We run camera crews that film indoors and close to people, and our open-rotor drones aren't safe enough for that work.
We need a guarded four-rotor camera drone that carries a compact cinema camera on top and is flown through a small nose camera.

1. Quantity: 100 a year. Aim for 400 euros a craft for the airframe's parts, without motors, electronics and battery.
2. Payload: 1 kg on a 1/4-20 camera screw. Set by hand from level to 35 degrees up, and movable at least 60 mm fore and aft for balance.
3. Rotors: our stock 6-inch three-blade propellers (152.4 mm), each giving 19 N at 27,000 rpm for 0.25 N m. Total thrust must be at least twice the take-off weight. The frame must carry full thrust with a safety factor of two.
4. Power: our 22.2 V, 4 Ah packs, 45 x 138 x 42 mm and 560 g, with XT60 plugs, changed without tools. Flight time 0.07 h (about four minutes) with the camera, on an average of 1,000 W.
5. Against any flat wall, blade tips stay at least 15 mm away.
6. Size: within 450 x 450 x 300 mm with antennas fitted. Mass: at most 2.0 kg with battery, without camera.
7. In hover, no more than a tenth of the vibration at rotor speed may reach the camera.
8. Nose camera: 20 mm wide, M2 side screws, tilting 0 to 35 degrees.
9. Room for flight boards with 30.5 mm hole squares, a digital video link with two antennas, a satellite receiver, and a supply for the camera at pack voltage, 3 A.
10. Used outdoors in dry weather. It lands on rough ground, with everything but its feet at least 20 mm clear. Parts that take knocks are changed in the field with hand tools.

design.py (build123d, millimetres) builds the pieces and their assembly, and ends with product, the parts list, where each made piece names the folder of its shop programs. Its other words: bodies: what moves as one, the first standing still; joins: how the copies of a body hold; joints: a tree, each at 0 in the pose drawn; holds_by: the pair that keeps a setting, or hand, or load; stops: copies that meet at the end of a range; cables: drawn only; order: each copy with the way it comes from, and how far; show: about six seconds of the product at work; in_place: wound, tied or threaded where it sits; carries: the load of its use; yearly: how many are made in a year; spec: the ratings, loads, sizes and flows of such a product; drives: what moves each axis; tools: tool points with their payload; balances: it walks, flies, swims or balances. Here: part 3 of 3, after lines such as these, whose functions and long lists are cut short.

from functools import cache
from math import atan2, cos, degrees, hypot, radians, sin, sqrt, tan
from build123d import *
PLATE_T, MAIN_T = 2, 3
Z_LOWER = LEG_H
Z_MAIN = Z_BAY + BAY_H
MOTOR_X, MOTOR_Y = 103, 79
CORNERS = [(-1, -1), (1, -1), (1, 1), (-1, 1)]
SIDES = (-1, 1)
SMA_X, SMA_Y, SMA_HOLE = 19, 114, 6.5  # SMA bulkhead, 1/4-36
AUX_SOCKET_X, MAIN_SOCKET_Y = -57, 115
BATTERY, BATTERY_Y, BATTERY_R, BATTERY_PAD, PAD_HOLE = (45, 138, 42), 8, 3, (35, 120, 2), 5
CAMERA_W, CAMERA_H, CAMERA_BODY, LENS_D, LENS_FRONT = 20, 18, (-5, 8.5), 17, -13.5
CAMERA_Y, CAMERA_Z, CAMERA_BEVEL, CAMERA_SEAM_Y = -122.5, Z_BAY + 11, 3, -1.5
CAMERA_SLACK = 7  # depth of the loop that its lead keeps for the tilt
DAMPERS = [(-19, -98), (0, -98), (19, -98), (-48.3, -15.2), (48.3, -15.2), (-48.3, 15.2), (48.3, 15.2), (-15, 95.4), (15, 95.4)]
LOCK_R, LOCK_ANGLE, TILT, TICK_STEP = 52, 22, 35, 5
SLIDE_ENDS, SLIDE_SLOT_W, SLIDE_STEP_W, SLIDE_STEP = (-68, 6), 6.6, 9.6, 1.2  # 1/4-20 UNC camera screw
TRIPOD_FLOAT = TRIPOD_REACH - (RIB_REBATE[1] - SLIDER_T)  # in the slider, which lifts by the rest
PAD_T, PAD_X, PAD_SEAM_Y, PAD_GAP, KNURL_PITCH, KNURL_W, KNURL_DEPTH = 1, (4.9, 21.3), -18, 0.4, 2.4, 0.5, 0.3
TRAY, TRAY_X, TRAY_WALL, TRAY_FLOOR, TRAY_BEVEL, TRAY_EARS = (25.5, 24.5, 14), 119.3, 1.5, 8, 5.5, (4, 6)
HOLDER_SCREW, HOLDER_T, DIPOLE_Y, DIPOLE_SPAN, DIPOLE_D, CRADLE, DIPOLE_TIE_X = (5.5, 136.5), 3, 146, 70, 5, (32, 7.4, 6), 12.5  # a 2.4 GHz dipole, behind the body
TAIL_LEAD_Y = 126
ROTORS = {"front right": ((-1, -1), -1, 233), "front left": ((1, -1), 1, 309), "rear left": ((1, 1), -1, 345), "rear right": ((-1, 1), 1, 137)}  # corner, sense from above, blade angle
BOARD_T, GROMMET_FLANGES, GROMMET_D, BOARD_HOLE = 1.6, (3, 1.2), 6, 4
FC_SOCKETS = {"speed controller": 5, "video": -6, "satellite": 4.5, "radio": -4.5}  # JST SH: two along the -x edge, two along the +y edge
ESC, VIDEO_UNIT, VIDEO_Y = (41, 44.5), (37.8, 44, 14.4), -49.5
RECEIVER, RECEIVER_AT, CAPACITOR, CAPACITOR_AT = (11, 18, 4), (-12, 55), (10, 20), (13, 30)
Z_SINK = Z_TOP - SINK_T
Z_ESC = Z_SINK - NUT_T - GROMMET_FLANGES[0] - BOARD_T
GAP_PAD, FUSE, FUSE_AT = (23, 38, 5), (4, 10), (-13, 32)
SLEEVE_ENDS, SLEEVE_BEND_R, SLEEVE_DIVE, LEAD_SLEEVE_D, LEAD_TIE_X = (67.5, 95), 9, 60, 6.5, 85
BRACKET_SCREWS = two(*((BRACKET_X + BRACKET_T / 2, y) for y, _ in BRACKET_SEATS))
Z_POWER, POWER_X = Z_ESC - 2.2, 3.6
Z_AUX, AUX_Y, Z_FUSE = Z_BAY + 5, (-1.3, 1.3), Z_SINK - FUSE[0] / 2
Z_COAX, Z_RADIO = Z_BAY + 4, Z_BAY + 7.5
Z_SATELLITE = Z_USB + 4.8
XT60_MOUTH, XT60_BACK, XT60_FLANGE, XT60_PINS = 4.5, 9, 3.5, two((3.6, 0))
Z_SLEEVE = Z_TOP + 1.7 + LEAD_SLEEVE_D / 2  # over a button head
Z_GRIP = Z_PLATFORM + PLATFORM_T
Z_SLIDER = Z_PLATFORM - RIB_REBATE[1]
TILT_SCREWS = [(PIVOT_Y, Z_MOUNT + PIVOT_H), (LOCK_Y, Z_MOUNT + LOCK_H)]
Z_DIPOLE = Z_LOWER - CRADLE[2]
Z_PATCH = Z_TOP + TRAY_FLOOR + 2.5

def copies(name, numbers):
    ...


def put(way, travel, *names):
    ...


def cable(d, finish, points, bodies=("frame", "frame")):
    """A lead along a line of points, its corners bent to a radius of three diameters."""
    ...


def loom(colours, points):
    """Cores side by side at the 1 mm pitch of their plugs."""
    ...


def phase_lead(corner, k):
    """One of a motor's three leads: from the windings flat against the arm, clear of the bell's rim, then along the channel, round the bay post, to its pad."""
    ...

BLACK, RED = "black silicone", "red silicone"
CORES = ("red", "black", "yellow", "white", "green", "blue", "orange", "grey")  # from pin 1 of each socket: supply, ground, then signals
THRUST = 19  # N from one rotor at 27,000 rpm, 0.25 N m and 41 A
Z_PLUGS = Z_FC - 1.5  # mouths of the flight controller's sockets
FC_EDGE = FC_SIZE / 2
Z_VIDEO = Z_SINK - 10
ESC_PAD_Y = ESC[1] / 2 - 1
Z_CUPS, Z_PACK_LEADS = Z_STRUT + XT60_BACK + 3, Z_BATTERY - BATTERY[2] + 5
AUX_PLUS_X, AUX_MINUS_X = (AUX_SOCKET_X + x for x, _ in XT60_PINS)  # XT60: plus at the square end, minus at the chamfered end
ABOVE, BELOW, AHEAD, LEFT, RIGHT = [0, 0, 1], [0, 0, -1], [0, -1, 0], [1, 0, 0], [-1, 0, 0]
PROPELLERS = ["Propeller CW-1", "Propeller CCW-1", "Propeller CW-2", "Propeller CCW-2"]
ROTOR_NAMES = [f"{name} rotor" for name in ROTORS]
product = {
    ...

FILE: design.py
    "bodies": {
        "frame": ["Main plate-1"],
        **{name: [f"Motor bell-{k}", f"Motor magnets-{k}", f"Propeller nut-{k}", PROPELLERS[k - 1]] for k, name in enumerate(ROTOR_NAMES, 1)},
        "platform": ["Platform-1", *copies("Platform rail", 2), *copies("Platform rib", 2), *copies("Platform screw", 12), *copies("Front grip pad", 2), *copies("Rear grip pad", 2),
                     *copies("Pivot screw", 2), *copies("Tilt lock screw", 2), *copies("Pivot washer", 2), *copies("Tilt washer", 2), *copies("Tilt shim", 4)],
        "camera slider": ["Camera slider-1"],
        "camera screw": ["Camera screw-1"],
        "nose camera": ["Nose camera-1", "Nose camera lens-1", *copies("Nose camera screw", 2)],
    },
    "joins": [
        *([c, "Main plate-1" if k < len(DAMPERS) else "Deck-1", "press"] for k, c in enumerate(copies("Press nut", len(DAMPERS) + len(BRACKET_SCREWS)))),
        *([c, "Electronics plate-1", "glue"] for c in ("Video unit-1", "Thermal pad-1")),  # thermal tape, and the pad's own tack
        *([c, "Electronics plate-1", "glue"] for c in ("Radio receiver-1", "Capacitor-1", "Payload fuse-1")),  # foam tape
        *([c, "Platform-1", "glue"] for c in copies("Front grip pad", 2) + copies("Rear grip pad", 2)),
        ["Battery pad-1", "Hatch-1", "glue"],
        ["USB extension-1", "Bay wall-1", "glue"],  # a bead of silicone under its flange
        ["USB cap-1", "USB extension-1", "press"],
        ["Satellite receiver-1", "Satellite tray-1", "glue"],  # foam tape
        ["Nose camera lens-1", "Nose camera-1", "glue"],
        ["Battery plug-1", "Battery socket-1", "press"],  # held by its sprung pins, and pulled by hand
        *([s, c, "tie"] for s in copies("Battery strap", 2) for c in ("Battery-1", "Hatch-1")),  # drawn tight through the buckle, and closed by hook and loop
        *([t, c, "tie"] for t in copies("Antenna tie", 2) for c in ("Control antenna-1", "Antenna holder-1")),
        *(["Lead tie-1", c, "tie"] for c in ("Lead sleeve-1", "Main plate-1")),
    ],
    "joints": [
        *({"name": name, "type": "hinge", "on": "frame", "moves": name, "at": [a * MOTOR_X, b * MOTOR_Y, Z_MAIN], "axis": ABOVE} for name, (a, b) in zip(ROTOR_NAMES, CORNERS)),
        {"name": "payload tilt", "type": "hinge", "on": "frame", "moves": "platform", "at": [0, *TILT_SCREWS[0]], "axis": RIGHT, "range": [0, TILT], "holds_by": ["Tilt washer-2", "Tilt bracket left-1"]},
        # In use the screw clamps the camera to the pads, and their friction holds the slide; with no camera on, it lies loose in its slot
        {"name": "payload slide", "type": "slide", "on": "platform", "moves": "camera slider", "at": [0, SLIDE_ENDS[1], Z_SLIDER], "axis": AHEAD, "range": [0, SLIDE_ENDS[1] - SLIDE_ENDS[0]], "holds_by": "hand"},
        {"name": "camera screw", "type": "turn-slide", "on": "camera slider", "moves": "camera screw", "at": [0, SLIDE_ENDS[1], Z_SLIDER], "axis": ABOVE, "range": [0, TRIPOD_FLOAT], "holds_by": "hand"},
        {"name": "nose camera tilt", "type": "hinge", "on": "frame", "moves": "nose camera", "at": [0, CAMERA_Y, CAMERA_Z], "axis": RIGHT, "range": [0, 35], "holds_by": ["Nose camera screw-2", "Camera cheek-2"]},
    ],
    "stops": [
        *({"joint": "payload tilt", "at": at, "between": ["Tilt lock screw-2", "Tilt bracket left-1"]} for at in (0, TILT)),
        *({"joint": "payload slide", "at": at, "between": ["Camera screw-1", "Platform-1"]} for at in (0, SLIDE_ENDS[1] - SLIDE_ENDS[0])),
        *({"joint": "camera screw.slide", "at": at, "between": ["Camera screw-1", "Camera slider-1"]} for at in (0, TRIPOD_FLOAT)),
    ],
    # Each drive turns one way only in flight, in the sense that ROTORS gives; 0.15 N m is 24 A, and 0.3 N m the motor's 47 A.
    "drives": [{"joint": name, "by": [f"Motor stator-{k}", f"Motor bell-{k}"], "rated": 0.15, "peak": 0.3, "speed": 27000 * 6} for k, name in enumerate(ROTOR_NAMES, 1)],
    "tools": [{"on": "Camera screw-1", "at": [0, SLIDE_ENDS[1], Z_GRIP + PAD_T], "payload_kg": 1}],
    "carries": [{"on": ["Platform-1"], "newtons": 30}],  # the payload in a climb at full thrust
    "balances": True,  # it flies
    # Rails
    #   22.2 V, 40 A in hover: battery, XT60 plug and tail socket, two 12 AWG leads, speed controller with its capacitor. Pulling the plug is the only isolator.
    #     This rail has no fuse or cut-off, which would drop the craft. The flight controller reads the speed controller's shunt over J1, and its current limiter holds the sum
    #     of the four motors to the plug's 60 A. It allows full thrust, 165 A, for 2 s in 30, which warms a contact by about 25 K.
    #   22.2 V, 3 A: speed controller's pads, 5 A fuse, two 18 AWG leads, payload socket. The solder cups of both sockets are sleeved
    #   22.2 V, 1 A: speed controller, 8-way lead, flight controller J1 (0.5 A drawn).
    #   12 V, 1 A: flight controller's second converter, J2, 6-way lead, video unit (0.7 A; it stays at low power, about 3 W, until the craft is armed).
    #   5 V, 0.5 A: flight controller's converter, 4-way leads from J3 to the radio receiver and from J4 to the satellite receiver.   3.3 V, 0.2 A: processor, gyro, barometer, log memory.
    # Motors 1 to 4: channels 1 to 4 of the speed controller (60 A each against 47 A), three 18 AWG leads each; throttle by DShot over J1. They have no encoder and no brake.
    # Nose camera and video antennas: coaxial leads from the video unit. Control antenna: coaxial lead from the radio receiver.
    # Stop: the arming switch on the pilot's transmitter, or the flight controller's failsafe when the link is lost. The craft has no button.
    "cables": [
        *(phase_lead(corner, k) for corner in CORNERS for k in range(3)),
        *(cable(4.2, colour, [(s * POWER_X, MAIN_SOCKET_Y, Z_LOWER - XT60_MOUTH - 10 + PLATE_T), (s * POWER_X, MAIN_SOCKET_Y, Z_PACK_LEADS), (s * POWER_X, BATTERY_Y + BATTERY[1] / 2, Z_PACK_LEADS)]) for s, colour in zip(SIDES, (RED, BLACK))),
        *(cable(4.2, colour, [(s * POWER_X, MAIN_SOCKET_Y, Z_CUPS), (s * POWER_X, MAIN_SOCKET_Y, Z_POWER), (s * POWER_X, ESC_PAD_Y, Z_POWER)]) for s, colour in zip(SIDES, (RED, BLACK))),
        *(cable(0.8, colour, [(CAPACITOR_AT[0] + s * 2.5, CAPACITOR_AT[1], Z_SINK - CAPACITOR[0] / 2), (CAPACITOR_AT[0] + s * 2.5, 26.5 - s, Z_SINK - CAPACITOR[0] / 2), (s * POWER_X, ESC_PAD_Y, Z_ESC + BOARD_T + 0.4)])
          for s, colour in zip(SIDES, (RED, BLACK))),
        cable(2, RED, [(-POWER_X, ESC_PAD_Y, Z_ESC + BOARD_T + 1), (-1.5, FUSE_AT[1], Z_FUSE), (FUSE_AT[0] + FUSE[1] / 2, FUSE_AT[1], Z_FUSE)]),
        cable(2, RED, [(AUX_PLUS_X + 1.3, -1.7, Z_MAIN - XT60_BACK - 2), (-55, -4, Z_AUX + 1), (-45, AUX_Y[0], Z_AUX), (-24.5, AUX_Y[0], Z_AUX), (-24.5, 16, Z_AUX), (-24.5, FUSE_AT[1], Z_FUSE), (FUSE_AT[0] - FUSE[1] / 2, FUSE_AT[1], Z_FUSE)]),

        cable(2, BLACK, [(AUX_MINUS_X + 2.1, 0, Z_MAIN - XT60_BACK - 2), (-44, AUX_Y[1], Z_AUX), (-27.5, AUX_Y[1], Z_AUX), (-27.5, 35, Z_AUX), (8, 35, Z_AUX + 1), (7, ESC_PAD_Y, Z_ESC - 1)]),
        *loom(CORES, [(x, FC_SOCKETS["speed controller"], z) for x, z in ((-FC_EDGE, Z_PLUGS), (-23.5, Z_PLUGS), (-23.5, Z_ESC - 1.5), (-ESC[0] / 2, Z_ESC - 1.5))]),
        *loom(CORES[:6], [(-FC_EDGE, FC_SOCKETS["video"], Z_PLUGS), (-25, FC_SOCKETS["video"], Z_PLUGS), (-25, -34, Z_VIDEO - 2), (-VIDEO_UNIT[0] / 2, -34, Z_VIDEO - 2)]),
        *loom(CORES[:4], [(FC_SOCKETS["radio"], FC_EDGE, Z_PLUGS), (FC_SOCKETS["radio"], 23, Z_PLUGS), (RECEIVER_AT[0], 28, Z_PLUGS + 1), (RECEIVER_AT[0], 40, Z_SINK - 2),
                             (RECEIVER_AT[0], RECEIVER_AT[1] - RECEIVER[1] / 2, Z_SINK - 2)]),
        *loom(CORES[:4], [(FC_SOCKETS["satellite"], FC_EDGE, Z_PLUGS), (FC_SOCKETS["satellite"], 26, Z_PLUGS), (24, 26, Z_PLUGS), (24, 19, Z_PLUGS), (24, 8, Z_SATELLITE), (24, 0, Z_SATELLITE),
                             (52.3, 0, Z_SATELLITE), (62.3, 0, Z_SLEEVE), (SLEEVE_ENDS[1], 0, Z_SLEEVE), (102, 0, Z_PATCH + 1), (TRAY_X - 11, 0, Z_PATCH + 1)]),
        cable(1.6, BLACK, [(0, VIDEO_Y - VIDEO_UNIT[1] / 2, CAMERA_Z), (0, -93.5, CAMERA_Z), (0, -96, CAMERA_Z - CAMERA_SLACK), (0, -104, CAMERA_Z - CAMERA_SLACK), (0, -106.5, CAMERA_Z),
                           (0, CAMERA_Y + CAMERA_BODY[1], CAMERA_Z)], ("frame", "nose camera")),
        *(cable(1.6, BLACK, [(s * 16, VIDEO_Y + VIDEO_UNIT[1] / 2, Z_VIDEO + 0.7), (s * 16, -23.5, Z_VIDEO + 0.7), (s * 26.5, -17, Z_VIDEO + 1.8), (s * 26.5, 30, Z_VIDEO + 1.8), (s * 19, 52, Z_COAX + 4), (s * POWER_X, 76, Z_COAX),
                             (s * POWER_X, 98, Z_COAX), (s * (SMA_X - 1.6), SMA_Y - 1.9, Z_COAX)]) for s in SIDES),
        cable(1.2, BLACK, [(RECEIVER_AT[0], RECEIVER_AT[1] + RECEIVER[1] / 2, Z_SINK - 3), (RECEIVER_AT[0], 68, Z_SINK - 4), (-9, 72, Z_RADIO + 1), (-POWER_X, 78, Z_RADIO), (-POWER_X, 95, Z_RADIO), (0, 103, Z_RADIO),
                           (0, TAIL_LEAD_Y, Z_RADIO), (0, TAIL_LEAD_Y, Z_DIPOLE),
                           (0, DIPOLE_Y - DIPOLE_D / 2, Z_DIPOLE)]),
    ],
    "order": [
        {"put": ["Main plate-1"]},
        put(BELOW, 10, copies("Press nut", 9)),
        put(ABOVE, 10, "Electronics plate-1", "Satellite tray-1"),
        put(BELOW, 25, copies("Body standoff", 6), copies("Guard standoff", 10)),
        put(ABOVE, 20, "Bay screw-9", copies("Standoff screw", 14), "Inner tray screw-1", "Outer tray screw-1"),
        put(BELOW, 25, "Lock nut-3", "Payload socket-1", copies("Antenna socket", 2)),
        put(ABOVE, 15, copies("Socket screw", 2), copies("Antenna nut", 2)),
        *(put(BELOW, 40, [f"Motor {part}-{k}" for part in ("base", "stator", "windings", "bearing", "bell", "magnets")], f"Motor bearing-{k + 4}") for k in range(1, 5)),
        put(ABOVE, 12, copies("Motor screw", 16), copies("Arm cap", 4)),
        put(BELOW, 30, copies("Wire channel", 4)),
        put(ABOVE, 25, copies("Cover screw", 16), copies("Stack screw", 4)),
        put(BELOW, 30, copies("Stud nut", 4)),
        put(BELOW, 30, "Thermal pad-1", "Video unit-1", "Radio receiver-1", "Capacitor-1", "Payload fuse-1"),
        *(step for board, grommets in (("Speed controller", range(1, 5)), ("Flight controller", range(5, 9))) for step in
          ({"group": board.lower(), "steps": [{"put": [f"{board}-1"]}, put(ABOVE, 10, copies("Stack grommet", grommets))]}, put(BELOW, 30, f"@{board.lower()}"))),
        put(BELOW, 15, copies("Stack nut", 4)),
        # The leads are soldered and tested in the open; then the wall goes over them.
        put(BELOW, 25, "Bay wall-1"),
        put(BELOW, 25, copies("Bay post", 8)),
        put(ABOVE, 20, copies("Bay screw", 8)),
        put(LEFT, 25, "USB extension-1"),
        put(LEFT, 10, "USB cap-1"),
        {"group": "nose", "steps": [{"put": ["Nose camera-1", "Nose camera lens-1"]}, put(RIGHT, 10, "Camera cheek-1"), put(LEFT, 10, "Camera cheek-2"),
                                    put(RIGHT, 10, "Nose camera screw-1"), put(LEFT, 10, "Nose camera screw-2")]},
        put(BELOW, 30, "@nose"),
        put(BELOW, 20, PROPELLERS),
        put(BELOW, 15, copies("Propeller nut", 4)),
        # The long screws stand in the lower guard first, as pins for every strut, spacer and plate; the stack is offered up as one and they are driven home.
        {"group": "guards", "steps": [{"put": ["Lower guard-1"]}, put(ABOVE, 15, "Battery socket-1"), put(BELOW, 10, "Antenna holder-1", copies("Socket screw", (3, 4))),
                                      put(ABOVE, 15, copies("Holder screw", 2)), put(BELOW, 10, copies("Lock nut", 2), "Control antenna-1"),
                                      {"put": copies("Antenna tie", 2), "in_place": "tied"},
                                      put(BELOW, 30, copies("Guard screw", 10), copies("End screw", 4)),
                                      put(ABOVE, 30, copies("Strut", 2)),
                                      put(BELOW, 30, copies("Strut screw", 2)),
                                      put(ABOVE, 30, copies("Guard spacer", 14), copies("Web spacer", 2)),
                                      put(ABOVE, 20, copies("Upper guard", 2)),
                                      put(ABOVE, 20, "Belly plate-1")]},
        put(BELOW, 40, "@guards"),
        *(step for k, s in enumerate(SIDES, 1) for step in (put([s, s, 0], 40, f"Bumper A-{k}"), put([-s, s, 0], 40, f"Bumper B-{k}"))),
        put(BELOW, 15, copies("Bumper screw", 8)),
        put(BELOW, 10, copies("Leg", 4)),
        put(ABOVE, 25, copies("Leg screw", 4)),
        # The straps go through the bare hatch, and the guides close over them.
        {"group": "hatch", "steps": [{"put": ["Hatch-1"]}, put(BELOW, 10, "Battery pad-1"), {"put": copies("Battery strap", 2), "in_place": "threaded"},
                                     put(ABOVE, 10, copies("Strap guide", 2)), put(BELOW, 10, copies("Guide screw", 12))]},
        put(BELOW, 30, "@hatch"),
        put(BELOW, 15, copies("Hatch screw", 8)),
        put(ABOVE, 15, "Satellite receiver-1", "Patch antenna-1", "Patch electrode-1"),
        put(ABOVE, 15, "Lead sleeve-1", copies("Damper sleeve", 9)),
        {"put": ["Lead tie-1"], "in_place": "tied"},
        put(ABOVE, 15, copies("Gel bush", 9)),
        # The brackets are screwed to the rails, each with its shims hung on its screws, before they are screwed to the deck: so they stand at the rails' width.
        {"group": "camera screw", "steps": [{"put": ["Camera screw-1"]}, put(RIGHT, 15, "Camera slider-1")]},
        *({"group": f"{hand} bracket", "steps": [{"put": [f"Tilt bracket {hand}-1"]}, put(out, 10, f"Pivot washer-{k}", f"Tilt washer-{k}"), put(out, 20, f"Pivot screw-{k}", f"Tilt lock screw-{k}"),
                                                 put(back, 10, copies("Tilt shim", (k, k + 2)))]} for k, hand, out, back in ((1, "right", RIGHT, LEFT), (2, "left", LEFT, RIGHT))),
        {"group": "mount", "steps": [{"put": ["Platform-1"]}, put(BELOW, 15, "@camera screw"), put(RIGHT, 20, "Platform rib-1"), put(LEFT, 20, "Platform rib-2"),
                                     put(ABOVE, 12, copies("Platform screw", range(9, 13))), put(BELOW, 40, copies("Platform rail", 2)), put(ABOVE, 12, copies("Platform screw", 8)),
                                     put(ABOVE, 10, copies("Front grip pad", 2), copies("Rear grip pad", 2)), put(RIGHT, 15, "@right bracket"), put(LEFT, 15, "@left bracket")]},
        {"group": "deck", "steps": [{"put": ["Deck-1"]}, put(BELOW, 10, copies("Press nut", range(10, 16))), put(ABOVE, 10, "@mount"),
                                    put(ABOVE, 45, copies("Rear bracket screw", 2), copies("Middle bracket screw", 2), copies("Front bracket screw", 2))]},
        put(ABOVE, 20, "@deck"),
        put(ABOVE, 10, copies("Gel washer", 9)),
        put(ABOVE, 10, copies("Damper cap", 9)),
        put(ABOVE, 20, copies("Damper screw", 9)),
        *(put(ABOVE, 15, [f"Antenna {part}-{k}" for part in ("plug", "stalk", "cap")]) for k in (1, 2)),
        put(BELOW, 60, "Battery-1"),
        put(BELOW, 15, "Battery plug-1"),
    ],
    "show": [
        {"move": {"payload tilt": 25, "nose camera tilt": 25, "payload slide": 40}, "seconds": 1.5},
        {"move": {name: sense * 1800 for name, (_, sense, _) in zip(ROTOR_NAMES, ROTORS.values())}, "seconds": 3.5, "steady": True},
        {"move": {"payload tilt": 0, "nose camera tilt": 0, "payload slide": 0, **{name: sense * 2520 for name, (_, sense, _) in zip(ROTOR_NAMES, ROTORS.values())}}, "seconds": 1.5},
    ],
    "spec": {"grams": 1900, "volts": 22.2, "watts": 1000, "run_hours": 0.07, "rpm": 27000, "use": "outdoor",
             "mates": [["Electronics plate-1", "holes 30.5"]],
             "loads": [{"on": c, "newtons": THRUST, "way": ABOVE} for c in copies("Motor base", (1, 3))]},  # a front and a rear rotor; the other two mirror them
}
